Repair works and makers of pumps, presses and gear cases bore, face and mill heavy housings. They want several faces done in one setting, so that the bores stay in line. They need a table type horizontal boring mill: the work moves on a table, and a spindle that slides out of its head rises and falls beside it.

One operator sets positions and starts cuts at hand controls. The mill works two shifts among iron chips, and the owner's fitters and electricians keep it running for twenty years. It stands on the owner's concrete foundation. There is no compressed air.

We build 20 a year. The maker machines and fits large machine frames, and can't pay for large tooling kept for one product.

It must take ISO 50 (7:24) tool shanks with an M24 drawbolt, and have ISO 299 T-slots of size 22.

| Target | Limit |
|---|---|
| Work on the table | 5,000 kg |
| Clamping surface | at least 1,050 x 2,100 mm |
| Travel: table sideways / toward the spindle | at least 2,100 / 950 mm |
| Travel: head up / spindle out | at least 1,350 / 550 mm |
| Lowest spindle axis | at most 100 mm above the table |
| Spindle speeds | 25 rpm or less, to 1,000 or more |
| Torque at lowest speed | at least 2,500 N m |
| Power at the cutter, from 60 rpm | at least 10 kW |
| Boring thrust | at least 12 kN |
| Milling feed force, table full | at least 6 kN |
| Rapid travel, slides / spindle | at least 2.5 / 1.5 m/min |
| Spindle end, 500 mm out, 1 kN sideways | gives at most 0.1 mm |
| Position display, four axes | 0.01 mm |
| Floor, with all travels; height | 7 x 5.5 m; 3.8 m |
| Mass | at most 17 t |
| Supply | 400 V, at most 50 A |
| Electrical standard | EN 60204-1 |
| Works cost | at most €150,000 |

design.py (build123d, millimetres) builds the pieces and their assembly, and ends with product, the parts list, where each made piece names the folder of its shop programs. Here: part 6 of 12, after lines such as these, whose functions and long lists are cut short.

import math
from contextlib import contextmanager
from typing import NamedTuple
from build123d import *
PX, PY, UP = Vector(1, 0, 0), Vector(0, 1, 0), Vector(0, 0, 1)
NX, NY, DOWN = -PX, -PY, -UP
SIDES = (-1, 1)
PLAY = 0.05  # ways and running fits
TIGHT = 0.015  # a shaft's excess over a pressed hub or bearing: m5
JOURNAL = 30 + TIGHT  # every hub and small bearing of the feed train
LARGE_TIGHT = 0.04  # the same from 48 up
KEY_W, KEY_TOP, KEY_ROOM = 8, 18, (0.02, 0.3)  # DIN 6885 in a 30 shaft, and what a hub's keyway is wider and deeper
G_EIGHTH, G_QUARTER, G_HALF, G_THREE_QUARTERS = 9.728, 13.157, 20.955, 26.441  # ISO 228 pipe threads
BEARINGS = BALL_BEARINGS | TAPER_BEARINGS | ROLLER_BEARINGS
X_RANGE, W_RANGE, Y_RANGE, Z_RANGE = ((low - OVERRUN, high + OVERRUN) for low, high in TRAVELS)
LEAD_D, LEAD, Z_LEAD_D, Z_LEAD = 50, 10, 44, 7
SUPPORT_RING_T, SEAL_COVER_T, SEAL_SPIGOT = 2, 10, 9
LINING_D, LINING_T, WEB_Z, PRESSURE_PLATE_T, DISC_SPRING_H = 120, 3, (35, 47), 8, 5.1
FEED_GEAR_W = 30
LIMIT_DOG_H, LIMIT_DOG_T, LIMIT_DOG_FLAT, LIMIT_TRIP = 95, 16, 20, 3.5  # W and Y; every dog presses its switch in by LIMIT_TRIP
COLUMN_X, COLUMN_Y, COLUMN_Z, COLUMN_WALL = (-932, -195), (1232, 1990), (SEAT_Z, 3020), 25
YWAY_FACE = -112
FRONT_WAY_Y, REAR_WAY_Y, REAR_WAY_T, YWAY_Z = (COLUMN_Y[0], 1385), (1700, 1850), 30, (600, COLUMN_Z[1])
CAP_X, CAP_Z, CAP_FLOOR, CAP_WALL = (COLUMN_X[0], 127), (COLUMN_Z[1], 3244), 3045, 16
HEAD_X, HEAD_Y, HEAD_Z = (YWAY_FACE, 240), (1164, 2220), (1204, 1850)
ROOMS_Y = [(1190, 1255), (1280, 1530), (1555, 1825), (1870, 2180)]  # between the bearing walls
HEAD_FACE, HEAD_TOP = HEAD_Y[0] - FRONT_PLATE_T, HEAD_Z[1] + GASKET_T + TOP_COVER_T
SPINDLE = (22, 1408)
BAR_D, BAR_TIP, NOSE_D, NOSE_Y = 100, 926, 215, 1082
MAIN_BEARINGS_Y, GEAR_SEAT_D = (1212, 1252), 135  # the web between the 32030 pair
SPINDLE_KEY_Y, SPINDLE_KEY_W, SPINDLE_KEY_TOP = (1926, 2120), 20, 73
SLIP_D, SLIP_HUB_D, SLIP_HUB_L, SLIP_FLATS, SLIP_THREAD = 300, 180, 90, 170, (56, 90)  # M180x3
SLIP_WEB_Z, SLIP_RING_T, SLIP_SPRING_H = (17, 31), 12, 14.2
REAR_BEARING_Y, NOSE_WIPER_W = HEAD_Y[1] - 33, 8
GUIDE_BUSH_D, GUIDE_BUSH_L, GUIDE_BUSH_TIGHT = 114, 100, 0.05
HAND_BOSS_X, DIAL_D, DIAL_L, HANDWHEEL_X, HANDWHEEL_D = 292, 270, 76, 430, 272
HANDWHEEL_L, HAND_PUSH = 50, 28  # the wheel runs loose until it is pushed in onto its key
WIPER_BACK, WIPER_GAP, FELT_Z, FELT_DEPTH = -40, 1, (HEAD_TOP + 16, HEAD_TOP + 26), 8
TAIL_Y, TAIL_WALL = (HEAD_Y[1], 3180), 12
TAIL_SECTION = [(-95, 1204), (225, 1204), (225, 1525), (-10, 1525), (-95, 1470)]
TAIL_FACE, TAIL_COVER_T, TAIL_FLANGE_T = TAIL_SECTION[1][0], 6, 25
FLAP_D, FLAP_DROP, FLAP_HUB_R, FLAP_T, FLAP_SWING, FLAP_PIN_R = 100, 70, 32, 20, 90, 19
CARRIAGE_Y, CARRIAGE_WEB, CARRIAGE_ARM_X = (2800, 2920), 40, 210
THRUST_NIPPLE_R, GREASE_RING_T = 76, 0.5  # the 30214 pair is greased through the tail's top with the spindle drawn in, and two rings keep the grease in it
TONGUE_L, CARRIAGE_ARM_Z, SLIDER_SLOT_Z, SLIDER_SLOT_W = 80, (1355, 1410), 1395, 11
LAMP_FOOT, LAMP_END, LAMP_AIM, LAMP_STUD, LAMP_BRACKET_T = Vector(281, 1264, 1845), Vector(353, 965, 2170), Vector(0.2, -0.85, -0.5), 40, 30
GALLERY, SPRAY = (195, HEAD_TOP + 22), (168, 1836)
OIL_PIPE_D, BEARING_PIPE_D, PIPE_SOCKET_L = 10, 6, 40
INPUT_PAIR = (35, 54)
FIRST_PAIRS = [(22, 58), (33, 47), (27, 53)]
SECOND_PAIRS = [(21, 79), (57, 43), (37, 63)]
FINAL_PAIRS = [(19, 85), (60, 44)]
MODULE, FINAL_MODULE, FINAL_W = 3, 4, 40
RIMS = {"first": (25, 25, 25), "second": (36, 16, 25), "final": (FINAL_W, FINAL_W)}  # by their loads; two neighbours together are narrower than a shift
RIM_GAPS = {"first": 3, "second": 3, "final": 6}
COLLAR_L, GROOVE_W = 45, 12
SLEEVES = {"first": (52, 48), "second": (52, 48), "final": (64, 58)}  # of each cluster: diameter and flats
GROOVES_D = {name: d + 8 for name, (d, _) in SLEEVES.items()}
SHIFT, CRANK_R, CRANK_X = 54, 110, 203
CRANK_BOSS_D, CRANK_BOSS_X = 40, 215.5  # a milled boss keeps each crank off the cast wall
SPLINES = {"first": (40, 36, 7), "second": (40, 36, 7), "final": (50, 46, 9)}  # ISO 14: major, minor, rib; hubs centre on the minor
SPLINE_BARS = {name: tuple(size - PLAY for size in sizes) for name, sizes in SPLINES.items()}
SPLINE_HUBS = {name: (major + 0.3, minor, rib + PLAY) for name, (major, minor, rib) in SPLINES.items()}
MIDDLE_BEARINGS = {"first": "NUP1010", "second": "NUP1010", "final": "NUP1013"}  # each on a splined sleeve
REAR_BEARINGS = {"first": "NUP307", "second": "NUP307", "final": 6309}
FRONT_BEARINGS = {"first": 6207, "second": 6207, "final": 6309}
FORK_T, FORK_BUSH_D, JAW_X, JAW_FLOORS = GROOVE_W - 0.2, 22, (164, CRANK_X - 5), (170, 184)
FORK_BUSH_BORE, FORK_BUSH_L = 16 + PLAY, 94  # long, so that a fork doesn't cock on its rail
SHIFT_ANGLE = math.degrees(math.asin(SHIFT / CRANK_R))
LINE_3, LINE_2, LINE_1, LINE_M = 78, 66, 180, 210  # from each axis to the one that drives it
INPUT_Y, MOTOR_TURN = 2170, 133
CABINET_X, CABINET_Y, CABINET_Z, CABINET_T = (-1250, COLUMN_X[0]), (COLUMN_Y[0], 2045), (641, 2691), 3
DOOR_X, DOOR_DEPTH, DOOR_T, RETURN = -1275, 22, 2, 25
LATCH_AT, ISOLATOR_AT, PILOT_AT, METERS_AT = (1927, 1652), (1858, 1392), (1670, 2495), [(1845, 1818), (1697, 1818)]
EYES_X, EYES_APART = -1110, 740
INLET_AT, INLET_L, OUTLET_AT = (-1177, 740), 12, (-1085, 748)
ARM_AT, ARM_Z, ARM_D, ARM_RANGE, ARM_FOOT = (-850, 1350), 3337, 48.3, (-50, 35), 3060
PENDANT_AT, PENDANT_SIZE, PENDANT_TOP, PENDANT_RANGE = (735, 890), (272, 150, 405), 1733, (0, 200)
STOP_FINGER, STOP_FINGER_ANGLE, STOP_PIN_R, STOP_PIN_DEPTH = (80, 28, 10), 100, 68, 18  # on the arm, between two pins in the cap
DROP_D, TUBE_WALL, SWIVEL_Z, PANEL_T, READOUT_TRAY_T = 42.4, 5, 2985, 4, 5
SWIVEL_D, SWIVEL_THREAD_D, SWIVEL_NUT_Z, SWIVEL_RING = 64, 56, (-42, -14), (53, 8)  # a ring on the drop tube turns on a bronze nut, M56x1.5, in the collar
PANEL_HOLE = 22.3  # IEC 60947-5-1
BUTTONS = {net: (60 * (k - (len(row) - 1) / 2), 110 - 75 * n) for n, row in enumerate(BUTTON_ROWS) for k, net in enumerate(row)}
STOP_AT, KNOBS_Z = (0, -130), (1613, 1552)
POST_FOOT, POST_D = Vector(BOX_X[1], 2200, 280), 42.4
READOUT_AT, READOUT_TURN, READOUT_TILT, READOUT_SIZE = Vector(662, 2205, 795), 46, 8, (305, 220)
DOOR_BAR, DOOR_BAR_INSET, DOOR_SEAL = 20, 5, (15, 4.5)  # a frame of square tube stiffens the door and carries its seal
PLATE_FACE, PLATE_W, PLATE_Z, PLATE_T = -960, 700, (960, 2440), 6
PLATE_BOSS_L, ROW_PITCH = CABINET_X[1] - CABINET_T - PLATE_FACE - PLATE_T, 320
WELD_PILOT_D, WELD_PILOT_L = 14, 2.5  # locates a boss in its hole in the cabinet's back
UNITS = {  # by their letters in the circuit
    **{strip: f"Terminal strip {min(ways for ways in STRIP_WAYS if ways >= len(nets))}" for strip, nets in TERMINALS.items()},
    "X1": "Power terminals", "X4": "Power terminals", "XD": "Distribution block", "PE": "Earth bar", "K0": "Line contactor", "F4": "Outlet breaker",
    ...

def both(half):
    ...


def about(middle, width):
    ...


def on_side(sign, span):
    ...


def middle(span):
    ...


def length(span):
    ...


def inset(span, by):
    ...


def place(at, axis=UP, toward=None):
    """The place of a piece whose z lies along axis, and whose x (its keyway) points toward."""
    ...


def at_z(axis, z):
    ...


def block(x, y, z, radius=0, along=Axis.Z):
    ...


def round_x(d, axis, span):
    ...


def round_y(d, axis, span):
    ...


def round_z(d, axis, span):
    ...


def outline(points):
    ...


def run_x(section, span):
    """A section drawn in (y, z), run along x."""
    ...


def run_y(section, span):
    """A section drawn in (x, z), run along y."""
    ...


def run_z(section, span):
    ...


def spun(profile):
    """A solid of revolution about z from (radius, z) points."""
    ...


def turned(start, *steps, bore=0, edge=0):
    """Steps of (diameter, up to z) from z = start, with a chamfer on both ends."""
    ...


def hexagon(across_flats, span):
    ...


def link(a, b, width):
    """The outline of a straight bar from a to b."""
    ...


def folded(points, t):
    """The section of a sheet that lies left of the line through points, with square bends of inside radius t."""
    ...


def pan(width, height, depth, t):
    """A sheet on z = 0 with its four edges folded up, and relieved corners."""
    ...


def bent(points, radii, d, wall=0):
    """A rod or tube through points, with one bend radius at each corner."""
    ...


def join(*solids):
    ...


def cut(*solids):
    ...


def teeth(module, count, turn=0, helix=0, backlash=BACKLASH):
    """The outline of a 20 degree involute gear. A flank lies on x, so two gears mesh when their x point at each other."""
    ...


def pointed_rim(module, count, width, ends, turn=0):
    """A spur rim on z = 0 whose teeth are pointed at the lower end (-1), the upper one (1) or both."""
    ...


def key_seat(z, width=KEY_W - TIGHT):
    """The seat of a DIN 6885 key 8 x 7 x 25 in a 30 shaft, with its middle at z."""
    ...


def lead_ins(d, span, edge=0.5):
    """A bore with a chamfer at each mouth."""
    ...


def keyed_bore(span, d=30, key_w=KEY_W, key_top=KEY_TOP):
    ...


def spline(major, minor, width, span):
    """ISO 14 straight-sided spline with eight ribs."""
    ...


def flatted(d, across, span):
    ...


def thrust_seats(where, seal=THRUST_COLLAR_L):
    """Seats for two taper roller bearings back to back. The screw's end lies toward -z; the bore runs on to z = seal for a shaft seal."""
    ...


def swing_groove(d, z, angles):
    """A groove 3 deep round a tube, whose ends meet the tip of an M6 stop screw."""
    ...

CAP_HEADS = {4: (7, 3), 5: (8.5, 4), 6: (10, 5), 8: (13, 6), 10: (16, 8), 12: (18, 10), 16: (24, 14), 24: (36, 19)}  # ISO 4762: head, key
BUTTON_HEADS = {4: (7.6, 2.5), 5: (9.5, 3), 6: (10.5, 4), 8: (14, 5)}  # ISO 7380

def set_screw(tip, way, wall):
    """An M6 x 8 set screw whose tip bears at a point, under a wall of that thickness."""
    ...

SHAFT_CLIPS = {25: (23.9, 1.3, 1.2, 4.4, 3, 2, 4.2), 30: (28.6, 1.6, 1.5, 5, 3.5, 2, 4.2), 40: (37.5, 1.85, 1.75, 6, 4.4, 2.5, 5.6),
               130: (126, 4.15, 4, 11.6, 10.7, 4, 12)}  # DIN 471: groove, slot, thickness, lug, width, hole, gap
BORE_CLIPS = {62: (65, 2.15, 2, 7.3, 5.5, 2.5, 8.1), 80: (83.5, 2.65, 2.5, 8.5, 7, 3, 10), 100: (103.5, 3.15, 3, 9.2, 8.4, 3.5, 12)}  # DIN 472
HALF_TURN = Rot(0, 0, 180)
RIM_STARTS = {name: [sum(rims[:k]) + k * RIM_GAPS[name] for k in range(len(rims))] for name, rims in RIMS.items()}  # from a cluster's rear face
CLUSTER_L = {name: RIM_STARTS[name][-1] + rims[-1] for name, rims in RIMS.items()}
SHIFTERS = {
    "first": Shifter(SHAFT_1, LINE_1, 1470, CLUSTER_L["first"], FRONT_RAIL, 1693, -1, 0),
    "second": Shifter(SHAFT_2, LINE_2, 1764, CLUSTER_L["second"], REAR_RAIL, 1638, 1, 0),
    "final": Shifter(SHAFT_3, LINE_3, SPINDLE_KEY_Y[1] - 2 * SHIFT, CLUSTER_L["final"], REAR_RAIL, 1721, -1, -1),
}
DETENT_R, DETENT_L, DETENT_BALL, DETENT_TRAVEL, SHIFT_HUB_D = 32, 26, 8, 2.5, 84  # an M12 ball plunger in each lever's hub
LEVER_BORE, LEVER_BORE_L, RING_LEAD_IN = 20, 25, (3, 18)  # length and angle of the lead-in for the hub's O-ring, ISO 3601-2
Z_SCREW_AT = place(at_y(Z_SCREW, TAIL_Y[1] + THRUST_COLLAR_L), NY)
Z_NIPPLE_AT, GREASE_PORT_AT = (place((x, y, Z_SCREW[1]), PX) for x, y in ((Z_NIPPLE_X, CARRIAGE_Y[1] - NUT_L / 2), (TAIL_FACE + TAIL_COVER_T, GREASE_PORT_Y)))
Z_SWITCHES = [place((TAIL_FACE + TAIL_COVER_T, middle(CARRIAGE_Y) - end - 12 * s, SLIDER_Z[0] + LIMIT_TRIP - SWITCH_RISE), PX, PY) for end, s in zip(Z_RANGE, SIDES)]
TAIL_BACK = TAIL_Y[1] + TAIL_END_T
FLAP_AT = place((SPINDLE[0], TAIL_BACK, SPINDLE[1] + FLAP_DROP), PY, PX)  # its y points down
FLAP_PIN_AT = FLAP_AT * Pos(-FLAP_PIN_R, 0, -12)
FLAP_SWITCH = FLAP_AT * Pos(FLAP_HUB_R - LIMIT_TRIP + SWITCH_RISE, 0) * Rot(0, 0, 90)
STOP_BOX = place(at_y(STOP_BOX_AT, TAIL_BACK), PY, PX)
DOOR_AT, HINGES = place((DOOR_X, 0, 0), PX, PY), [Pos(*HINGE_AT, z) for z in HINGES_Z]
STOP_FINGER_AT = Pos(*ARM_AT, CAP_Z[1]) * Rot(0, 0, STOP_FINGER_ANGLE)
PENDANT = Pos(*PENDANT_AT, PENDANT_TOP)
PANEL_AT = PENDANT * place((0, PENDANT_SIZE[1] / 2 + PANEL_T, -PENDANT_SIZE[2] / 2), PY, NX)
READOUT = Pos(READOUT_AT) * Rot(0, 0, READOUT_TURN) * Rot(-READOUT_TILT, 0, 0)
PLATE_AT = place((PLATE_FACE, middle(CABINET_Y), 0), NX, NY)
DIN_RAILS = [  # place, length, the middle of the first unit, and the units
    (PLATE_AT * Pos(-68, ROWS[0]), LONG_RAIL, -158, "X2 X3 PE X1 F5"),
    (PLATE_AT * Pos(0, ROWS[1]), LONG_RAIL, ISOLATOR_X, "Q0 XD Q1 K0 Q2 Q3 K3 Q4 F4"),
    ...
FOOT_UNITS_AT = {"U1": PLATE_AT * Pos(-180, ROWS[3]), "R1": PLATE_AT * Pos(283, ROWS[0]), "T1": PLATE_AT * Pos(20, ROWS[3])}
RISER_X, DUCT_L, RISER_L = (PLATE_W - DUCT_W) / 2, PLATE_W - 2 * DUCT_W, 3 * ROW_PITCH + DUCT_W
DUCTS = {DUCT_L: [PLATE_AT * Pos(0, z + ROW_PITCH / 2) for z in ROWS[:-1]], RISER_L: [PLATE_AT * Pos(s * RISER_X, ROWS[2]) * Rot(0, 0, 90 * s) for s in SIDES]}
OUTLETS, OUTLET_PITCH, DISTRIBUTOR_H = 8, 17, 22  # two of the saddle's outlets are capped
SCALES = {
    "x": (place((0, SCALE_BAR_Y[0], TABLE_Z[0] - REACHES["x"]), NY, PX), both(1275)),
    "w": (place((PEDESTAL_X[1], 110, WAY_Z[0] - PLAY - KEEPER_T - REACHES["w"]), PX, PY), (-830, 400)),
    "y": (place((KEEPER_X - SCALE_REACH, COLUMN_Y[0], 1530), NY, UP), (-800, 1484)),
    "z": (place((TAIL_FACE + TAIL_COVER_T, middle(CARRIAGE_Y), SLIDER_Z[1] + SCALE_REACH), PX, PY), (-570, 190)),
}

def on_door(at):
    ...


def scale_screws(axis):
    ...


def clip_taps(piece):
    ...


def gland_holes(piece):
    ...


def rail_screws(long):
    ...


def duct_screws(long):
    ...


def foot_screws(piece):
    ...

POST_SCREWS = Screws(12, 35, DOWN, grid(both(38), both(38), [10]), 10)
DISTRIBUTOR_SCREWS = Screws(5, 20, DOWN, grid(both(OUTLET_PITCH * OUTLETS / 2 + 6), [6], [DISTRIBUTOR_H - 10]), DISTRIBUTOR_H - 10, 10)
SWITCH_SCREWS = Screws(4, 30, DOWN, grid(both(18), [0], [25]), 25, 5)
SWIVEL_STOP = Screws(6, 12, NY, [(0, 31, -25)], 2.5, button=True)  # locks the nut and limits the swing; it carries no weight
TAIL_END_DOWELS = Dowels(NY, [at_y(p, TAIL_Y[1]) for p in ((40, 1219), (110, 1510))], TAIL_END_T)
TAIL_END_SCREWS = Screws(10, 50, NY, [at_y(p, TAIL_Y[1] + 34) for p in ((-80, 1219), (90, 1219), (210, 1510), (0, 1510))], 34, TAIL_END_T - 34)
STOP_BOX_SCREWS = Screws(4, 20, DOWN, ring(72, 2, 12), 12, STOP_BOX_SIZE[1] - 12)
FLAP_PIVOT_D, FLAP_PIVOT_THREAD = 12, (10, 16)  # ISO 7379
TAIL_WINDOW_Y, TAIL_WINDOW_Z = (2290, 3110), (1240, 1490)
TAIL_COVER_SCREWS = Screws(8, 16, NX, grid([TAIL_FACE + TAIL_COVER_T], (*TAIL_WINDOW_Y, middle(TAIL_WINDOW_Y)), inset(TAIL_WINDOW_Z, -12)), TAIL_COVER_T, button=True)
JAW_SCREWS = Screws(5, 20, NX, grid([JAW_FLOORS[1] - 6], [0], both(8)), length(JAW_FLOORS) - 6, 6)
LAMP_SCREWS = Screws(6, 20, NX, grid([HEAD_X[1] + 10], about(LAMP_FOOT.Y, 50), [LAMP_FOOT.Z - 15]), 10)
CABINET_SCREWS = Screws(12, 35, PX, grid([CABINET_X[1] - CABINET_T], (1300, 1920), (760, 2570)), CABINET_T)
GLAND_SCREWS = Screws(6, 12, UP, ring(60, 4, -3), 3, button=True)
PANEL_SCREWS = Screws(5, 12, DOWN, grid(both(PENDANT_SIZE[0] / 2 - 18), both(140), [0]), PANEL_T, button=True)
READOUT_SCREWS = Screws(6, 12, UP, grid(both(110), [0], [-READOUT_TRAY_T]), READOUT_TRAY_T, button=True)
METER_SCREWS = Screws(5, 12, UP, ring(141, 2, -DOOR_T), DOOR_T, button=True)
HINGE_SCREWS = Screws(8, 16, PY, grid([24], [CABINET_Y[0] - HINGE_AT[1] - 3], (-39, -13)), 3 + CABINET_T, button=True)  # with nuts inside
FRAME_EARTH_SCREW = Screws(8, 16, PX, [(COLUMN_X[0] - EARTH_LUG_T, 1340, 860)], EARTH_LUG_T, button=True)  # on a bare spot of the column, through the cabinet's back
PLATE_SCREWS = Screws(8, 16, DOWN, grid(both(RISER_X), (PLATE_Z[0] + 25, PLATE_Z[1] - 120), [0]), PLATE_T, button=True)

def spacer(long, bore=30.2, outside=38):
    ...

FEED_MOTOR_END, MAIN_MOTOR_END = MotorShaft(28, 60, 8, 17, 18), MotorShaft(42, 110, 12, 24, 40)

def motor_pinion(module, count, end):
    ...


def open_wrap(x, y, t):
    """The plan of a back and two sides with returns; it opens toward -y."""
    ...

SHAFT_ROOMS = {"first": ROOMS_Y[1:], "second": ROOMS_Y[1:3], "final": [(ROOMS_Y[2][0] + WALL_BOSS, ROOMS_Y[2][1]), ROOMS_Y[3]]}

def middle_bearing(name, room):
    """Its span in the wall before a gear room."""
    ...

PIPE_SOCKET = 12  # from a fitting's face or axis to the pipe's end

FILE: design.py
def make_tail_end_plate():
    section, y = outline(TAIL_SECTION), (TAIL_Y[1], TAIL_BACK)
    with BuildPart() as plate:
        join(run_y(section.fillet_2d(15, section.vertices()), y))
        cut(*thrust_seats(Z_SCREW_AT), round_y(60, SPINDLE, y))  # a socket reaches the drawbolt
        cut(*TAIL_END_SCREWS.holes(), *TAIL_END_DOWELS.holes())
        cut(FLAP_AT * round_z(FLAP_PIVOT_THREAD[0], (0, 0), (-FLAP_PIVOT_THREAD[1] - 5, 0)), FLAP_PIN_AT * round_z(7.98, (0, 0), (0, 12)),
            *SWITCH_SCREWS.at(FLAP_SWITCH).taps(), *STOP_BOX_SCREWS.at(STOP_BOX).taps())
    return plate.part


def make_drawbolt_flap():
    with BuildPart() as flap:
        with BuildSketch() as plan:
            Circle(FLAP_HUB_R)
            with Locations((0, FLAP_DROP)):
                Circle(FLAP_D / 2)
            fillet(plan.vertices().filter_by_position(Axis.Y, FLAP_HUB_R / 2, FLAP_HUB_R), 12)
            with Locations((FLAP_HUB_R - LIMIT_TRIP + 20, 0)):  # the switch's roller rests in this hollow
                Circle(20, mode=Mode.SUBTRACT)
        extrude(amount=FLAP_T - 0.2)
        Hole((FLAP_PIVOT_D + 0.1) / 2)
        with BuildSketch():  # the stop pin's groove
            with BuildLine():
                path = CenterArc((0, 0), FLAP_PIN_R, 180 - FLAP_SWING, FLAP_SWING, mode=Mode.PRIVATE)
            SlotArc(path, 8.2)
        extrude(amount=9, mode=Mode.SUBTRACT)
    return flap.part


def make_tail_cover():
    with BuildPart() as cover:
        with BuildSketch(Plane.YZ.offset(TAIL_FACE)):
            with Locations((middle(TAIL_WINDOW_Y), middle(TAIL_WINDOW_Z))):
                RectangleRounded(length(TAIL_WINDOW_Y) + 44, length(TAIL_WINDOW_Z) + 44, 10)
            with Locations((middle(CARRIAGE_Y) - middle(Z_RANGE), SLIDER_SLOT_Z)):
                SlotCenterToCenter(length(Z_RANGE) + TONGUE_L + 4, SLIDER_SLOT_W, mode=Mode.SUBTRACT)
        extrude(amount=TAIL_COVER_T)
        cut(*TAIL_COVER_SCREWS.holes(), *scale_screws("z").at(SCALES["z"][0]).taps(), *SWITCH_SCREWS.at(*Z_SWITCHES).taps(), *clip_taps("Tail cover"),
            GREASE_PORT_AT * round_z(G_HALF, (0, 0), (-TAIL_COVER_T, 0)))
    return cover.part


def make_lamp_bracket():
    z = (LAMP_FOOT.Z - LAMP_BRACKET_T, LAMP_FOOT.Z)
    with BuildPart() as bracket:
        join(block((HEAD_X[1], HEAD_X[1] + LAMP_SCREWS.grip), about(LAMP_FOOT.Y, 70), z), block((HEAD_X[1], LAMP_FOOT.X + 14), about(LAMP_FOOT.Y, 28), z))
        fillet(bracket.edges().filter_by(Axis.Z).group_by(Axis.X)[1].sort_by(Axis.Y)[1:3], 5.5)
        cut(round_z(10, (LAMP_FOOT.X, LAMP_FOOT.Y), z), *LAMP_SCREWS.holes())
    return bracket.part


# ---------------------------------------------------------------- speed gears

def spline_shaft(name):
    """z runs forward from the rear bearing."""
    (bore, _, width), between = BEARINGS[REAR_BEARINGS[name]], SHAFT_ROOMS[name][-1][1] - SHAFT_ROOMS[name][0][0]
    with BuildPart() as part:
        join(turned(-width, (bore + TIGHT, between + BEARINGS[FRONT_BEARINGS[name]][2]), edge=1), spline(*SPLINE_BARS[name], (0, between)))
    return part.part


def make_first_shaft():
    return spline_shaft("first")


def make_second_shaft():
    return spline_shaft("second")


def make_third_shaft():
    return spline_shaft("final")


DRIVEN = {"first": "second", "second": "final"}  # the shaft that a triple drives
WHEELS_Y = {name: [SHIFTERS[name].back - start + (1 - k) * SHIFT for k, start in enumerate(RIM_STARTS[name])] for name in DRIVEN}  # rear faces of the fixed gears
WHEEL_REACHES = {name: [y - ahead for y, ahead in zip(faces, [*faces[1:], SHAFT_ROOMS[DRIVEN[name]][0][0]])] for name, faces in WHEELS_Y.items()}
FIRST_TURN, SECOND_TURN, INPUT_TURN = LINE_1 - LINE_2 - 180, LINE_2 - LINE_3 - 180, LINE_M - LINE_1 - 180  # from a rib of the spline to the mesh
INPUT_SCREW = set_screw((0, SPLINE_BARS["first"][0] / 2, FEED_GEAR_W + 10), NY, 13)


def fixed_gear(name, k, pairs, turn):
    """The wheel of a triple's pair k. Its hub reaches the gear or bearing on either side; the slowest one runs in the third shaft's middle bearing."""
    driven, ahead = DRIVEN[name], WHEEL_REACHES[name][k]
    behind = 0 if k else middle_bearing(driven, SHAFT_ROOMS[driven][1])[0] - WHEELS_Y[name][0]
    bore, _, width = BEARINGS[MIDDLE_BEARINGS[driven]]
    with BuildPart() as gear:
        join(pointed_rim(MODULE, pairs[k][1], RIMS[name][k], ([1], SIDES, [-1])[k], turn))
        join(round_z(SPLINES[driven][0] + 12, (0, 0), (-behind, ahead)))
        if driven == "final" and not k:
            join(turned(-behind - width, (bore + TIGHT, -behind), (bore + 8, 0)))
        cut(spline(*SPLINE_HUBS[driven], (-behind - width, ahead)))
    return gear.part


def make_input_wheel():
    span = (INPUT_Y - ROOMS_Y[3][1], FEED_GEAR_W + 20)
    with BuildPart() as gear:
        extrude(teeth(MODULE, INPUT_PAIR[1], INPUT_TURN), FEED_GEAR_W, UP)
        join(turned(span[0], (49, 0), (64, span[1]), edge=0.5))
        cut(spline(*SPLINE_HUBS["first"], span), *INPUT_SCREW.taps())
    return gear.part


def make_first_low_wheel():
    return fixed_gear("first", 0, FIRST_PAIRS, FIRST_TURN)


def make_first_high_wheel():
    return fixed_gear("first", 1, FIRST_PAIRS, FIRST_TURN)


def make_first_middle_wheel():
    return fixed_gear("first", 2, FIRST_PAIRS, FIRST_TURN)


def make_second_low_wheel():
    return fixed_gear("second", 0, SECOND_PAIRS, SECOND_TURN)


def make_second_high_wheel():
    return fixed_gear("second", 1, SECOND_PAIRS, SECOND_TURN)


def make_second_middle_wheel():
    return fixed_gear("second", 2, SECOND_PAIRS, SECOND_TURN)


def make_spline_sleeve():
    """The journal of a middle bearing: it is pressed into the bearing on the bench, and the shaft slides through it."""
    bore, _, width = BEARINGS[MIDDLE_BEARINGS["first"]]
    with BuildPart() as sleeve:
        join(turned(0, (bore + TIGHT, width), edge=0.5))
        cut(spline(*SPLINE_HUBS["first"], (0, width)))
    return sleeve.part


def make_main_motor_pinion():
    return motor_pinion(MODULE, INPUT_PAIR[0], MAIN_MOTOR_END)


def sleeve_pinion(name, module, count):
    """The smallest gear of a cluster; the others are pressed onto the flats of its sleeve, up to where these end."""
    (d, flats), end = SLEEVES[name], CLUSTER_L[name] + COLLAR_L
    with BuildPart() as pinion:
        join(pointed_rim(module, count, RIMS[name][0], [-1]))
        join(round_z(d + LARGE_TIGHT, (0, 0), (RIMS[name][0], RIM_STARTS[name][1])), flatted(d + LARGE_TIGHT, flats, (RIM_STARTS[name][1], end)))
        cut(spline(*SPLINE_HUBS[name], (0, end)))
    return pinion.part


def cluster_gear(name, k, module, count):
    """The last of a cluster has the fork's collar, and the third a hub that spaces it from the second."""
    width, hub, last, groove = RIMS[name][k], RIM_GAPS[name] * (k - 1), k == len(RIMS[name]) - 1, GROOVES_D[name]
    with BuildPart() as gear:
        join(pointed_rim(module, count, width, [1] if last else SIDES))
        if hub:
            Cylinder(31, hub, align=(Align.CENTER, Align.CENTER, Align.MAX))
        if last:
            end = width + COLLAR_L
            join(turned(width, (groove + 12, end - 10 - GROOVE_W), (groove, end - 10), (groove + 12, end)))
        cut(flatted(*SLEEVES[name], (-hub, width + COLLAR_L)))
    return gear.part


def make_first_low_pinion():
    return sleeve_pinion("first", MODULE, FIRST_PAIRS[0][0])


def make_first_high_gear():
    return cluster_gear("first", 1, MODULE, FIRST_PAIRS[1][0])


def make_first_middle_gear():
    return cluster_gear("first", 2, MODULE, FIRST_PAIRS[2][0])


def make_second_low_pinion():
    return sleeve_pinion("second", MODULE, SECOND_PAIRS[0][0])


def make_second_high_gear():
    return cluster_gear("second", 1, MODULE, SECOND_PAIRS[1][0])


def make_second_middle_gear():
    return cluster_gear("second", 2, MODULE, SECOND_PAIRS[2][0])


def make_final_low_pinion():
    return sleeve_pinion("final", FINAL_MODULE, FINAL_PAIRS[0][0])


def make_final_high_gear():
    return cluster_gear("final", 1, FINAL_MODULE, FINAL_PAIRS[1][0])


def spindle_bore(span):
    """A push fit on the hollow spindle, over its two keys."""
    return lead_ins(GEAR_SEAT_D, span, 1), block(both(SPINDLE_KEY_TOP + KEY_ROOM[1]), about(0, SPINDLE_KEY_W + PLAY), span)


def make_bull_gear():
    """Its web is clamped between the linings of the slip clutch."""
    with BuildPart() as gear:
        join(pointed_rim(FINAL_MODULE, FINAL_PAIRS[0][1], FINAL_W, [1]))
        cut(turned(0, (SLIP_D + 2, FINAL_W - SLIP_WEB_Z[1]), (SLIP_HUB_D + PLAY, FINAL_W - SLIP_WEB_Z[0]), (SLIP_D + 2, FINAL_W)))
    return gear.part


SLIP_RING_Z = SLIP_WEB_Z[1] + LINING_T


def make_bull_gear_hub():
    with BuildPart() as hub:
        join(turned(0, (SLIP_D, SLIP_WEB_Z[0] - LINING_T), (SLIP_HUB_D, SLIP_THREAD[0] - 5), (SLIP_HUB_D - 4.4, SLIP_THREAD[0]), (SLIP_HUB_D, SLIP_HUB_L), edge=1))
        cut(*spindle_bore((0, SLIP_HUB_L)), *(block(both(50), on_side(s, (SLIP_FLATS / 2, SLIP_D)), (SLIP_RING_Z - 2, SLIP_HUB_L)) for s in SIDES))
    return hub.part


def make_pressure_ring():
    with BuildPart() as plate:
        with BuildSketch():
            Circle(SLIP_D / 2)
        extrude(amount=SLIP_RING_T)
        cut(Rot(0, 0, 90) * flatted(SLIP_HUB_D + 0.6, SLIP_FLATS + 0.4, (0, SLIP_RING_T)))
    return plate.part


def make_spindle_high_gear():
    hub = length(SPINDLE_KEY_Y) - 2 * FINAL_W
    with BuildPart() as gear:
        join(pointed_rim(FINAL_MODULE, FINAL_PAIRS[1][1], FINAL_W, [-1]))
        Cylinder(81, hub, align=(Align.CENTER, Align.CENTER, Align.MAX))
        cut(*spindle_bore((-hub, FINAL_W)))
    return gear.part

def shift_fork(name, opens):
    """Drawn in place, with y = 0 in the cluster's groove; its mouth opens toward +x or -x."""
    shifter, mouth = SHIFTERS[name], GROOVES_D[name] + 1
    y, (x, z) = about(0, FORK_T), shifter.shaft
    with BuildPart() as fork:
        join(round_y(mouth + 25, shifter.shaft, y), run_y(link(shifter.shaft, shifter.rail, 28), y), round_y(34, shifter.rail, y),
             block((x, JAW_FLOORS[0]), y, about(shifter.jaw_z, 30)))
        cut(round_y(mouth, shifter.shaft, y), block((x, x + opens * 50), y, about(z, mouth)), block((x + opens * 25, x + opens * 50), y, about(z, 90)))
        cut(round_y(FORK_BUSH_D, shifter.rail, y), *JAW_SCREWS.at(Pos(0, 0, shifter.jaw_z)).taps())
    return fork.part


def make_fork_bush():
    with BuildPart() as bush:
        join(turned(-GROOVE_W / 2, (FORK_BUSH_D + LARGE_TIGHT, FORK_T / 2), (25, FORK_BUSH_L - GROOVE_W / 2), bore=FORK_BUSH_BORE, edge=0.5))
    return bush.part


def make_fork_jaw():
    """One slot grips the fork; the crank's pin runs in the other."""
    z = both(22)
    with BuildPart() as jaw:
        join(block(JAW_X, both(15), z))
        cut(block((JAW_X[0], JAW_FLOORS[0]), about(0, FORK_T + PLAY), z), block((JAW_FLOORS[1], JAW_X[1]), about(0, 12.1), z), *JAW_SCREWS.holes())
    return jaw.part


def make_first_fork():
    return shift_fork("first", 1)


def make_second_fork():
    return shift_fork("second", -1)


def make_final_fork():
    return shift_fork("final", -1)


FORK_RAILS_Y = {"Front": (ROOMS_Y[0][1], ROOMS_Y[2][0] - 5), "Rear": (ROOMS_Y[1][1] + 5, HEAD_Y[1])}


def fork_rail(span):
    with BuildPart() as rail:
        join(turned(0, (16, length(span)), edge=1))
    return rail.part


def make_front_fork_rail():
    return fork_rail(FORK_RAILS_Y["Front"])


def make_rear_fork_rail():
    return fork_rail(FORK_RAILS_Y["Rear"])


CRANK_Z = (CRANK_X - HEAD_X[1], CRANK_BOSS_X - HEAD_X[1] - 0.1)  # from the headstock's side
STOP_SLOT_DEPTH = 7
CRANK_SEAT, HUB_RING_Z = (18, 14), -8  # diameter and flats; an O-ring 16 x 2
CRANK_SCREW = set_screw((-CRANK_SEAT[1] / 2 + TIGHT, 0, middle(CRANK_Z)), PX, 8)


def make_shift_crank():
    with BuildPart() as crank:
        with BuildSketch(Plane.XY.offset(CRANK_Z[0])):
            SlotCenterPoint((CRANK_R / 2, 0), (CRANK_R, 0), 28)
        extrude(amount=length(CRANK_Z))
        cut(flatted(*CRANK_SEAT, CRANK_Z), round_z(11.98, (CRANK_R, 0), CRANK_Z), *CRANK_SCREW.taps())
    return crank.part


def make_shift_hub():
    with BuildPart() as hub:
        join(flatted(*(size - 2 * TIGHT for size in CRANK_SEAT), CRANK_Z), turned(CRANK_Z[1], (LEVER_BORE - PLAY, 0.3), (SHIFT_HUB_D, DETENT_L), (46, 80)))
        fillet(hub.edges().sort_by(Axis.Z)[-1], 6)
        with BuildSketch():  # the stop pin's slot
            with BuildLine():
                path = CenterArc((0, 0), DETENT_R, 180 - SHIFT_ANGLE, 2 * SHIFT_ANGLE, mode=Mode.PRIVATE)
            SlotArc(path, 8.2)
        extrude(amount=STOP_SLOT_DEPTH, mode=Mode.SUBTRACT)
        cut(round_z(12, (DETENT_R, 0), (0, DETENT_L)), round_y(12, (0, 60), (0, 25)), turned(HUB_RING_Z - 1.4, (22, HUB_RING_Z + 1.4), bore=16.7))
    return hub.part


# ---------------------------------------------------------------- hand feed

HAND_BORE, HANDWHEEL_KEYWAY, DIAL_WALL, DIAL_HUB, DIAL_SPIGOT, SPOKE_Z = 30.05, KEY_W + 0.3, 12, 12, 6, 35
DIAL_SCREW = set_screw((JOURNAL / 2, 0, DIAL_L + DIAL_HUB / 2), NX, 10)
HAND_SPRING_X = (HAND_BOSS_X + DIAL_L + DIAL_HUB, HANDWHEEL_X)
HAND_SPRING_WIRE, HAND_SPRING_D, HAND_SPRING_COILS, HAND_SPRING_FREE = 2.2, 45, 4, 74  # 18 N at rest, 40 N pushed in


def dial_ticks():
    """One tick is 0.1 of spindle travel."""
    count = 10 * Z_LEAD
    return [Rot(0, 0, 360 * k / count) * block((DIAL_D / 2 - 0.3, DIAL_D / 2 + 1), both(0.4), (2, 11 if k % 5 else 17)) for k in range(count)]


def make_feed_dial():
    """Its set screw lets it be turned to zero, and its spigot seats the handwheel's spring."""
    r, seat = DIAL_D / 2, DIAL_L + DIAL_HUB
    with BuildPart() as dial:
        with BuildSketch(Plane.XZ):
            Polygon((HAND_BORE / 2, DIAL_L - DIAL_WALL), (r - DIAL_WALL, DIAL_L - DIAL_WALL), (r - DIAL_WALL, 2), (r, 2), (r, DIAL_L - 4), (r - 4, DIAL_L),
                    (25, DIAL_L), (25, seat), (20, seat), (20, seat + DIAL_SPIGOT), (HAND_BORE / 2, seat + DIAL_SPIGOT), align=None)
        revolve(axis=Axis.Z)
        cut(*DIAL_SCREW.taps(), *dial_ticks())
    return dial.part


def handwheel_casting():
    r = HANDWHEEL_D / 2 - 11
    with BuildPart() as wheel:
        join(spun([(0, 0), (29, 0), (30, SPOKE_Z), (29.5, HANDWHEEL_L), (0, HANDWHEEL_L)]))
        with Locations((0, 0, SPOKE_Z)):
            Torus(r, 11)
        join(*(Rot(0, 0, 60 + 120 * k) * round_x(16, (0, SPOKE_Z), (20, r)) for k in range(3)))
    return wheel.part


def make_handwheel():
    casting = handwheel_casting()
    with BuildPart() as wheel:
        join(casting)
        cut(*keyed_bore((0, HANDWHEEL_L), HAND_BORE, HANDWHEEL_KEYWAY))
    return wheel.part


def make_return_spring():
    """One holds the handwheel off its key, so that the power feed can't drive the spokes against a hand; the other pushes the drawbolt forward."""
    with BuildPart() as spring:
        join(turned(0, (HAND_SPRING_D, length(HAND_SPRING_X)), bore=HAND_SPRING_D - 2 * HAND_SPRING_WIRE))
    return spring.part


# ---------------------------------------------------------------- cabinet, pendant, readout stand

CAM_DEPTH, CAM_X, CAM_W, CAM_T, CAM_LAP = CABINET_X[0] + CABINET_T + 0.1 - DOOR_X, (-13, 50), 26, 6, 15
CAM_RAMP, CAM_RAMP_ANGLE = 2, 20  # draws the door onto its seal


def make_cabinet_body():
    """One return has a tongue for the latch's cam."""
    root, tip = CABINET_Y[1] - RETURN, LATCH_AT[0] + CAM_X[1] - CAM_LAP
    tongue = outline([(y, LATCH_AT[1] + up) for y, up in ((root, -125), (root, 125), (tip, 30), (tip, -30))])
    _, earth_y, earth_z = FRAME_EARTH_SCREW.seats[0]
    with BuildPart() as body:
        join(run_z(Rot(0, 0, -90) * open_wrap((-CABINET_Y[1], -CABINET_Y[0]), CABINET_X, CABINET_T), inset(CABINET_Z, CABINET_T)),
             run_x(tongue, (CABINET_X[0], CABINET_X[0] + CABINET_T)))
        cut(*CABINET_SCREWS.holes(), *HINGE_SCREWS.at(*HINGES).holes(), *gland_holes("Cabinet body"),
            block(about(CABINET_X[1], 10), (earth_y - 20, earth_y + 80), about(earth_z, 40), 10, Axis.X),
            *(round_x(WELD_PILOT_D, (at.Y, at.Z), about(CABINET_X[1], 10)) for at in PLATE_SCREWS.at(PLATE_AT).seats),
            *(round_y(d, at, about(CABINET_Y[0], 10)) for d, at in ((32.5, INLET_AT), (PANEL_HOLE, OUTLET_AT))))
    return body.part


CABINET_FLOOR_AT, CABINET_ROOF_AT = (place((0, middle(CABINET_Y), z), way) for z, way in zip(CABINET_Z, (UP, DOWN)))


def cabinet_end(*holes):
    """z = 0 is the outer face, and a lip stands behind the door."""
    t, half = CABINET_T, length(CABINET_Y) / 2
    with BuildPart() as end:
        join(block(CABINET_X, both(half), (0, t), 2 * t))
        cut(block((CABINET_X[0], CABINET_X[0] + 3 * t), both(half - RETURN), (0, t)))
        join(run_y(folded([(CABINET_X[0], RETURN), (CABINET_X[0], 0), (CABINET_X[0] + 40, 0)], t), both(half - RETURN - t)))
        cut(*holes)
    return end.part


def make_cabinet_floor():
    return cabinet_end(*(CABINET_FLOOR_AT.inverse() * hole for hole in gland_holes("Cabinet floor")))


def make_cabinet_roof():
    return cabinet_end(*(round_z(17, (EYES_X, y), (0, CABINET_T)) for y in about(0, EYES_APART)))


def make_mounting_plate():
    off_plate = PLATE_AT.inverse()
    with BuildPart() as plate:
        join(block(about(0, PLATE_W), PLATE_Z, (-PLATE_T, 0), 8))
        cut(*(round_z(25, (x, PLATE_Z[1] - 35), (-PLATE_T, 0)) for x in both(RISER_X)))  # for hooks
        cut(*PLATE_SCREWS.holes(), *(tap for where, long, *_ in DIN_RAILS for tap in rail_screws(long).at(off_plate * where).taps()),
            *(tap for long, places in DUCTS.items() for where in places for tap in duct_screws(long).at(off_plate * where).taps()),
            *(tap for letter, where in FOOT_UNITS_AT.items() for tap in foot_screws(UNITS[letter]).at(off_plate * where).taps()))
    return plate.part


def make_plate_boss():
    with BuildPart() as boss:
        join(turned(0, (35, PLATE_BOSS_L), (WELD_PILOT_D - 0.1, PLATE_BOSS_L + WELD_PILOT_L), bore=PLATE_SCREWS.d, edge=0.5))
    return boss.part


DOOR_FRAME_Y, DOOR_FRAME_Z = (inset(span, DOOR_BAR_INSET + DOOR_BAR / 2) for span in (CABINET_Y, CABINET_Z))  # the tubes' axes


def door_bar(long):
    with BuildPart() as bar:
        with BuildSketch():
            RectangleRounded(DOOR_BAR, DOOR_BAR, 2 * DOOR_T)
            RectangleRounded(DOOR_BAR - 2 * DOOR_T, DOOR_BAR - 2 * DOOR_T, DOOR_T, mode=Mode.SUBTRACT)
        extrude(amount=long / 2, both=True)
    return bar.part


def make_door_stile():
    return door_bar(length(DOOR_FRAME_Z) + DOOR_BAR)


def make_door_rail():
    return door_bar(length(DOOR_FRAME_Y) - DOOR_BAR)


def make_cabinet_door():
    with BuildPart() as door:
        with Locations((middle(CABINET_Y), middle(CABINET_Z))):
            join(*pan(length(CABINET_Y), length(CABINET_Z), DOOR_DEPTH, DOOR_T))
        with Locations(LATCH_AT, ISOLATOR_AT, PILOT_AT):
            Hole(PANEL_HOLE / 2)
        with Locations(*METERS_AT):
            Hole(40)
        cut(*METER_SCREWS.at(*(DOOR_AT.inverse() * on_door(at) for at in METERS_AT)).holes())
    return door.part


def make_latch_cam():
    run = CAM_RAMP / math.tan(math.radians(CAM_RAMP_ANGLE))

    def ramp(edge):
        return outline([(edge - math.copysign(run, edge), -CAM_DEPTH), (edge, -CAM_DEPTH), (edge, -CAM_DEPTH - CAM_RAMP)])

    with BuildPart() as cam:
        join(block(CAM_X, about(0, CAM_W), (-CAM_DEPTH - CAM_T, -CAM_DEPTH), 8))
        cut(*(run_x(ramp(y), CAM_X) for y in about(0, CAM_W)), run_y(ramp(CAM_X[1]), about(0, CAM_W)))
        cut(block(both(4.1), both(4.1), (-CAM_DEPTH - CAM_T, -CAM_DEPTH)))
    return cam.part


def plain_plate(width, height):
    with BuildPart() as plate:
        with BuildSketch():
            RectangleRounded(width, height, 3)
        extrude(amount=1)
    return plate.part


def make_door_title_plate():
    return plain_plate(350, 46)


def make_rating_plate():
    return plain_plate(205, 68)


def make_legend_plate():
    return plain_plate(80, 66)


def make_speed_plate():
    return plain_plate(84, 120)


ARM_PATH, ARM_RADII = [at_z(ARM_AT, ARM_FOOT), at_z(ARM_AT, ARM_Z), at_z(PENDANT_AT, ARM_Z), at_z(PENDANT_AT, SWIVEL_Z)], (100, 180)


def drop_groove():
    return swing_groove(DROP_D, SWIVEL_STOP.seats[0][2], (90 - PENDANT_RANGE[1], 90 - PENDANT_RANGE[0]))


def make_pendant_arm():
    with BuildPart() as arm:
        join(bent(ARM_PATH, ARM_RADII, ARM_D, TUBE_WALL))
    return arm.part


def make_stop_finger():
    """Its eye is drawn out toward the arm's bend, which begins just below it."""
    reach, width, thick = STOP_FINGER
    bend = (STOP_FINGER_AT.inverse() * Pos(*PENDANT_AT, CAP_Z[1])).position.normalized() * 2.6
    with BuildPart() as finger:
        with BuildSketch(Plane.XY.offset(2)):
            Circle(36)
            RectangleRounded(reach, width, 4, align=(Align.MIN, Align.CENTER))
            SlotCenterPoint(bend / 2, bend, ARM_D + 0.1, mode=Mode.SUBTRACT)
        extrude(amount=thick)
    return finger.part


SWIVEL_THREAD = (SWIVEL_NUT_Z[0], SWIVEL_NUT_Z[1] + 4)


def make_swivel_collar():
    span = (SWIVEL_NUT_Z[0], 14)
    with BuildPart() as collar:
        join(turned(span[0], (SWIVEL_D, span[1]), edge=1))
        cut(turned(span[0], (SWIVEL_THREAD_D, SWIVEL_THREAD[1]), (SWIVEL_THREAD_D + 0.5, -3), (DROP_D + 0.2, 0), (ARM_D + 0.2, span[1])),
            *SWIVEL_STOP._replace(grip=6).holes(), block(both(20), (SWIVEL_STOP.seats[0][1], 35), span))
    return collar.part


def make_swivel_nut():
    """The pendant's thrust bearing. It is drawn tight against the collar by the flats of its rim."""
    rim = (SWIVEL_NUT_Z[0] - 6, SWIVEL_NUT_Z[0])
    with BuildPart() as nut:
        join(turned(rim[0], (SWIVEL_D, rim[1]), (SWIVEL_THREAD_D - 2.3, rim[1] + 3), (SWIVEL_THREAD_D, SWIVEL_NUT_Z[1]), bore=DROP_D + 0.4, edge=1))
        cut(*SWIVEL_STOP.taps(), *(block(on_side(s, (30, SWIVEL_D)), both(20), rim) for s in SIDES))
    return nut.part


def make_swivel_ring():
    return spacer(SWIVEL_RING[1], DROP_D + 0.2, SWIVEL_RING[0])


def make_drop_tube():
    """Its turned end runs in the arm's bore; z = 0 is the arm's end."""
    with BuildPart() as tube:
        join(turned(PENDANT_TOP - SWIVEL_Z, (DROP_D, -0.2), (ARM_D - 2 * TUBE_WALL - 0.2, 60), bore=DROP_D - 2 * TUBE_WALL, edge=0.5))
        cut(drop_groove())
    return tube.part


def make_pendant_flange():
    with BuildPart() as flange:
        join(turned(0, (80, 22), (60, 40), bore=DROP_D + 0.1, edge=2))
        cut(*GLAND_SCREWS.taps())
    return flange.part


def make_pendant_case():
    width, depth, height = PENDANT_SIZE
    with BuildPart() as case:
        join(run_z(HALF_TURN * open_wrap(about(0, width), about(0, depth), 3), (3 - height, -3)))
        cut(*PANEL_SCREWS.at(PENDANT.inverse() * PANEL_AT).taps(), *(round_x(PANEL_HOLE, (0, z - PENDANT_TOP), about(width / 2, 10)) for z in KNOBS_Z))
    return case.part


def make_pendant_floor():
    with BuildPart() as plate:
        with BuildSketch():
            RectangleRounded(*PENDANT_SIZE[:2], 6)
        extrude(amount=-3)
    return plate.part


def make_pendant_roof():
    with BuildPart() as plate:
        add(make_pendant_floor())
        Hole(16)
        cut(*GLAND_SCREWS.holes())
    return plate.part


def make_pendant_panel():
    with BuildPart() as panel:
        with BuildSketch():
            RectangleRounded(PENDANT_SIZE[0], PENDANT_SIZE[2], 6)
            with Locations(*BUTTONS.values(), STOP_AT):
                Circle(PANEL_HOLE / 2, mode=Mode.SUBTRACT)
        extrude(amount=-PANEL_SCREWS.grip)
        cut(*PANEL_SCREWS.holes())
    return panel.part


HANDLE_D, HANDLE_R = 10, 20
HANDLE_PATH = [(0, s * (PENDANT_SIZE[2] / 2 - HANDLE_D), z) for s, z in ((-1, 0), (-1, 100), (1, 100), (1, 0))]


def make_pendant_handle():
    with BuildPart() as handle:
        join(bent(HANDLE_PATH, (HANDLE_R, HANDLE_R), HANDLE_D))
    return handle.part


POST_TOP, POST_KNEE = ((READOUT * Pos(0, 0, z)).position for z in (-READOUT_TRAY_T, -100))
POST_PATH, POST_R, POST_WALL = [POST_FOOT + PX * POST_SCREWS.grip, Vector(POST_KNEE.X, POST_FOOT.Y, POST_FOOT.Z), POST_KNEE, POST_TOP], 90, 3.2


def make_readout_post():
    with BuildPart() as post:
        join(bent(POST_PATH, (POST_R, POST_R), POST_D, POST_WALL))
    return post.part


def make_post_flange():
    with BuildPart() as flange:
        with BuildSketch():
            RectangleRounded(104, 104, 10)
            Circle(15, mode=Mode.SUBTRACT)
        extrude(amount=POST_SCREWS.grip)
        cut(*POST_SCREWS.holes())
    return flange.part


def make_readout_tray():
    with BuildPart() as tray:
        with Locations(Rot(180, 0, 0)):
            join(*pan(READOUT_SIZE[0] + 6, READOUT_SIZE[1] + 6, 30, READOUT_TRAY_T))
        cut(*READOUT_SCREWS.holes())
    return tray.part


# ---------------------------------------------------------------- bought parts

def plain(*solids, less=()):
    with BuildPart() as part:
        join(*solids)
        if less:
            cut(*less)
    return part.part


def make_cap_screw(d, long):
    head, key = CAP_HEADS[d]
    return plain(turned(-long, (d, 0), (head, d), edge=d / 12), less=[hexagon(key, (d / 2, d))])


def make_button_screw(d, long):
    head, key = BUTTON_HEADS[d]
    crown = [(head / 2, 0), (head / 2, 0.1 * d), (0.4 * head, 0.35 * d), (0.25 * head, 0.55 * d), (0, 0.55 * d)]
    return plain(spun([(0, -long), (d / 2, -long), (d / 2, 0), *crown]), less=[hexagon(key, (0.2 * d, d))])


def make_hexagon_screw(d, long, across_flats, height):
    return plain(round_z(d, (0, 0), (-long, 0)), hexagon(across_flats, (0, height)))


def make_nut(d, across_flats, height):
    return plain(hexagon(across_flats, (0, height)), less=[round_z(d, (0, 0), (0, height))])


def make_dowel(d, long):
    return plain(turned(0, (d, long), edge=d / 10))


def make_parallel_key():
    return plain(key_seat(0, 8))


def make_set_screw():
    return plain(turned(-8, (6, 0), edge=0.6), less=[hexagon(3, (-3, 0))])


def make_shaft_circlip(d):
    groove, _, thick, lug, width, hole, gap = SHAFT_CLIPS[d]
    inner, across = groove / 2, gap / 2 + hole
    with BuildPart() as clip:
        with BuildSketch() as flat:
            with Locations((0, 0.2 * width)):
                Circle(inner + 0.8 * width)
            with Locations(*((x, -0.6 * inner) for x in both(across))):
                Rectangle(2 * hole, inner + lug, align=(Align.CENTER, Align.MAX))
            Circle(inner + lug, mode=Mode.INTERSECT)
            Circle(inner, mode=Mode.SUBTRACT)
            Rectangle(gap, inner + 2 * lug, align=(Align.CENTER, Align.MAX), mode=Mode.SUBTRACT)
            fillet(flat.vertices(), 0.15 * width)
            with Locations(*((x, -math.sqrt((inner + lug - hole) ** 2 - across ** 2)) for x in both(across))):
                Circle(hole / 2, mode=Mode.SUBTRACT)
        extrude(amount=thick)
    return clip.part


def make_bore_circlip(d):
    groove, _, thick, lug, width, hole, gap = BORE_CLIPS[d]
    outer = groove / 2
    reach, across = outer - lug + hole, gap / 2 + hole
    turn = math.asin(across / reach)
    with BuildPart() as clip:
        with BuildSketch() as flat:
            Circle(outer + width)
            with Locations((0, -0.2 * width)):
                Circle(outer - 0.8 * width, mode=Mode.SUBTRACT)
            with Locations(Rot(0, 0, math.degrees(turn)) * Pos(-gap / 4, -outer)):
                Rectangle(2 * hole + gap / 2, 2 * lug)
            mirror(about=Plane.YZ)
            Circle(outer, mode=Mode.INTERSECT)
            Rectangle(gap, 2 * outer, align=(Align.CENTER, Align.MAX), mode=Mode.SUBTRACT)
            fillet(flat.vertices(), 0.2 * width)
            with Locations(*((x, -reach * math.cos(turn)) for x in both(across))):
                Circle(hole / 2, mode=Mode.SUBTRACT)
        extrude(amount=thick)
    return clip.part


SHAFT_SEALS = {30: (47, 7), 35: (62, 7), 50: (72, 8), 130: (170, 12)}  # DIN 3760: outside, width


def make_shaft_seal(d):
    """The air side lies on z = 0."""
    outside, width = SHAFT_SEALS[d]
    case = [(0.93, 0), (1, 0.1), (1, 0.9), (0.93, 1), (0.76, 1), (0.72, 0.95), (0.72, 0.28)]
    lip = [(0.3, 0.28), (0.25, 0.42), (0.3, 0.56), (0.3, 0.76), (0.36, 0.8), (0.36, 0.88), (0.3, 0.95), (0.23, 0.95), (0, 0.72), (0.205, 0.28), (0.22, 0)]
    with BuildPart() as seal:
        with BuildSketch(Plane.XZ):
            Polygon(*(((d + a * (outside - d)) / 2, b * width) for a, b in case), *((d / 2 + a * width, b * width) for a, b in lip), align=None)
            with Locations((d / 2 + 0.34 * width, 0.66 * width)):
                Circle(0.07 * width)  # the garter spring
        revolve(axis=Axis.Z)
    return seal.part


def make_support_ring():
    return plain(turned(0, (35, SUPPORT_RING_T), bore=25.1))


def make_friction_lining():
    return plain(turned(0, (LINING_D, LINING_T), bore=50.3))


def make_slip_lining():
    return plain(turned(0, (SLIP_D, LINING_T), bore=SLIP_HUB_D + 0.5))


def make_slip_disc_spring():
    """18 high when free."""
    return plain(spun([(SLIP_D / 2, 0), (SLIP_D / 2, 12), (91, SLIP_SPRING_H), (91, SLIP_SPRING_H - 12)]))


def make_disc_spring():
    """6.3 high when free."""
    return plain(spun([(50, 0), (50, 3.5), (25.5, DISC_SPRING_H), (25.5, DISC_SPRING_H - 3.5)]))


def make_grease_ring():
    """Clamped against a 30214's inner ring; its rim runs on the outer ring's face."""
    return plain(turned(-GREASE_RING_T, (123, 5.2), bore=70.1), less=[round_z(123 - 2 * GREASE_RING_T, (0, 0), (0, 6))])


def make_grease_nipple():
    return plain(turned(-5.5, (8, 0), (5, 6.8), (6.5, 10.5), edge=0.8), hexagon(9, (0, 3)))


def make_pipe_plug():
    return plain(turned(-10, (G_QUARTER, 0), edge=0.8), less=[hexagon(7, (-5, 0))])


def make_drain_plug():
    return plain(turned(-14, (G_HALF, 0), edge=1), less=[hexagon(10, (-7, 0))])


TUBE_MOUTH = place((21, 0, 12), PX)


def make_tube_elbow():
    reach, _, rise = TUBE_MOUTH.position
    return plain(round_z(G_EIGHTH, (0, 0), (-7, 0)), block(both(6), both(6), (0, 18), 1), round_x(8, (0, rise), (0, reach)), TUBE_MOUTH * hexagon(10, (-9, 0)),
                 less=[round_z(3.2, (0, 0), (-7, rise + 2)), round_x(3, (0, rise), (0, reach))])


def distributor_mouths():
    """The inlet at one end, then the outlets along one side."""
    z = DISTRIBUTOR_H / 2
    return place((-OUTLET_PITCH * OUTLETS / 2 - 30, -4, z), NX), *(place((OUTLET_PITCH * (k - (OUTLETS - 1) / 2), 28, z), PY) for k in range(OUTLETS))


def make_oil_distributor():
    inlet, *mouths = distributor_mouths()
    return plain(block(both(OUTLET_PITCH * OUTLETS / 2 + 14), both(14), (0, DISTRIBUTOR_H), 2), inlet * hexagon(14, (-16, 0)), *(mouth * hexagon(11, (-14, 0)) for mouth in mouths),
                 less=DISTRIBUTOR_SCREWS.holes())


HOSE_ELBOWS = {8: (G_QUARTER, 11, 14, 6, 25), 25: (G_THREE_QUARTERS, 16, 32, 19, 48)}  # by hose: thread, its length, body, bore, barb's tip


def make_hose_elbow(hose):
    d, long, body, bore, tip = HOSE_ELBOWS[hose]
    return plain(round_z(d, (0, 0), (-long, 0)), block(about(0, body), about(0, body), (0, body), 2), round_x(hose + 1, (0, body / 2), (0, tip)),
                 less=[round_z(bore, (0, 0), (-long, (body + bore) / 2 + 0.5)), round_x(bore - 0.2, (0, body / 2), (0, tip))])


def barb(where, hose):
    """Where a hose leaves its elbow, along z."""
    _, _, body, _, tip = HOSE_ELBOWS[hose]
    return where * place((tip, 0, body / 2), PX)


def make_pipe_union():
    return plain(turned(-12, (G_QUARTER, 0), (16, 12)), hexagon(19, (0, 8)), hexagon(19, (12, 27)), less=[turned(-12, (7, PIPE_SOCKET), (OIL_PIPE_D, 27))])


def make_pipe_elbow():
    rise = GALLERY[1] - HEAD_TOP
    branch = place((0, 0, rise), PX)
    return plain(turned(-12, (G_QUARTER, rise - 9)), hexagon(19, (0, 8)), block(both(9), both(9), about(rise, 18), 2), branch * turned(0, (16, 12)), branch * hexagon(19, (12, 27)),
                 less=[turned(-12, (7, rise + 4)), branch * turned(0, (6.8, PIPE_SOCKET), (OIL_PIPE_D, 27))])


def make_o_ring(bore, cord):
    return plain(Solid.make_torus((bore + cord) / 2, cord / 2))


def make_nose_wiper():
    inner, outer = BAR_D / 2, GUIDE_BUSH_D / 2
    return plain(spun([(inner - 0.2, 0), (inner + 1.5, 0), (inner + 3, 3), (inner + 4, 0), (outer, 0), (outer, NOSE_WIPER_W), (inner + 1.5, NOSE_WIPER_W)]))


FELT_SQUEEZE = 1


def make_face_felt():
    return plain(block((YWAY_FACE - FELT_SQUEEZE, YWAY_FACE + WIPER_GAP + FELT_DEPTH), about(0, length(REAR_WAY_Y)), FELT_Z))


def make_edge_felt():
    return plain(block((COLUMN_X[1], YWAY_FACE - 1), (FRONT_WAY_Y[0] - WIPER_GAP - FELT_DEPTH, FRONT_WAY_Y[0] + FELT_SQUEEZE), FELT_Z))


def make_clamp_handle():
    return plain(turned(-16, (16, 165)), Pos(0, 0, 175) * Solid.make_sphere(20))
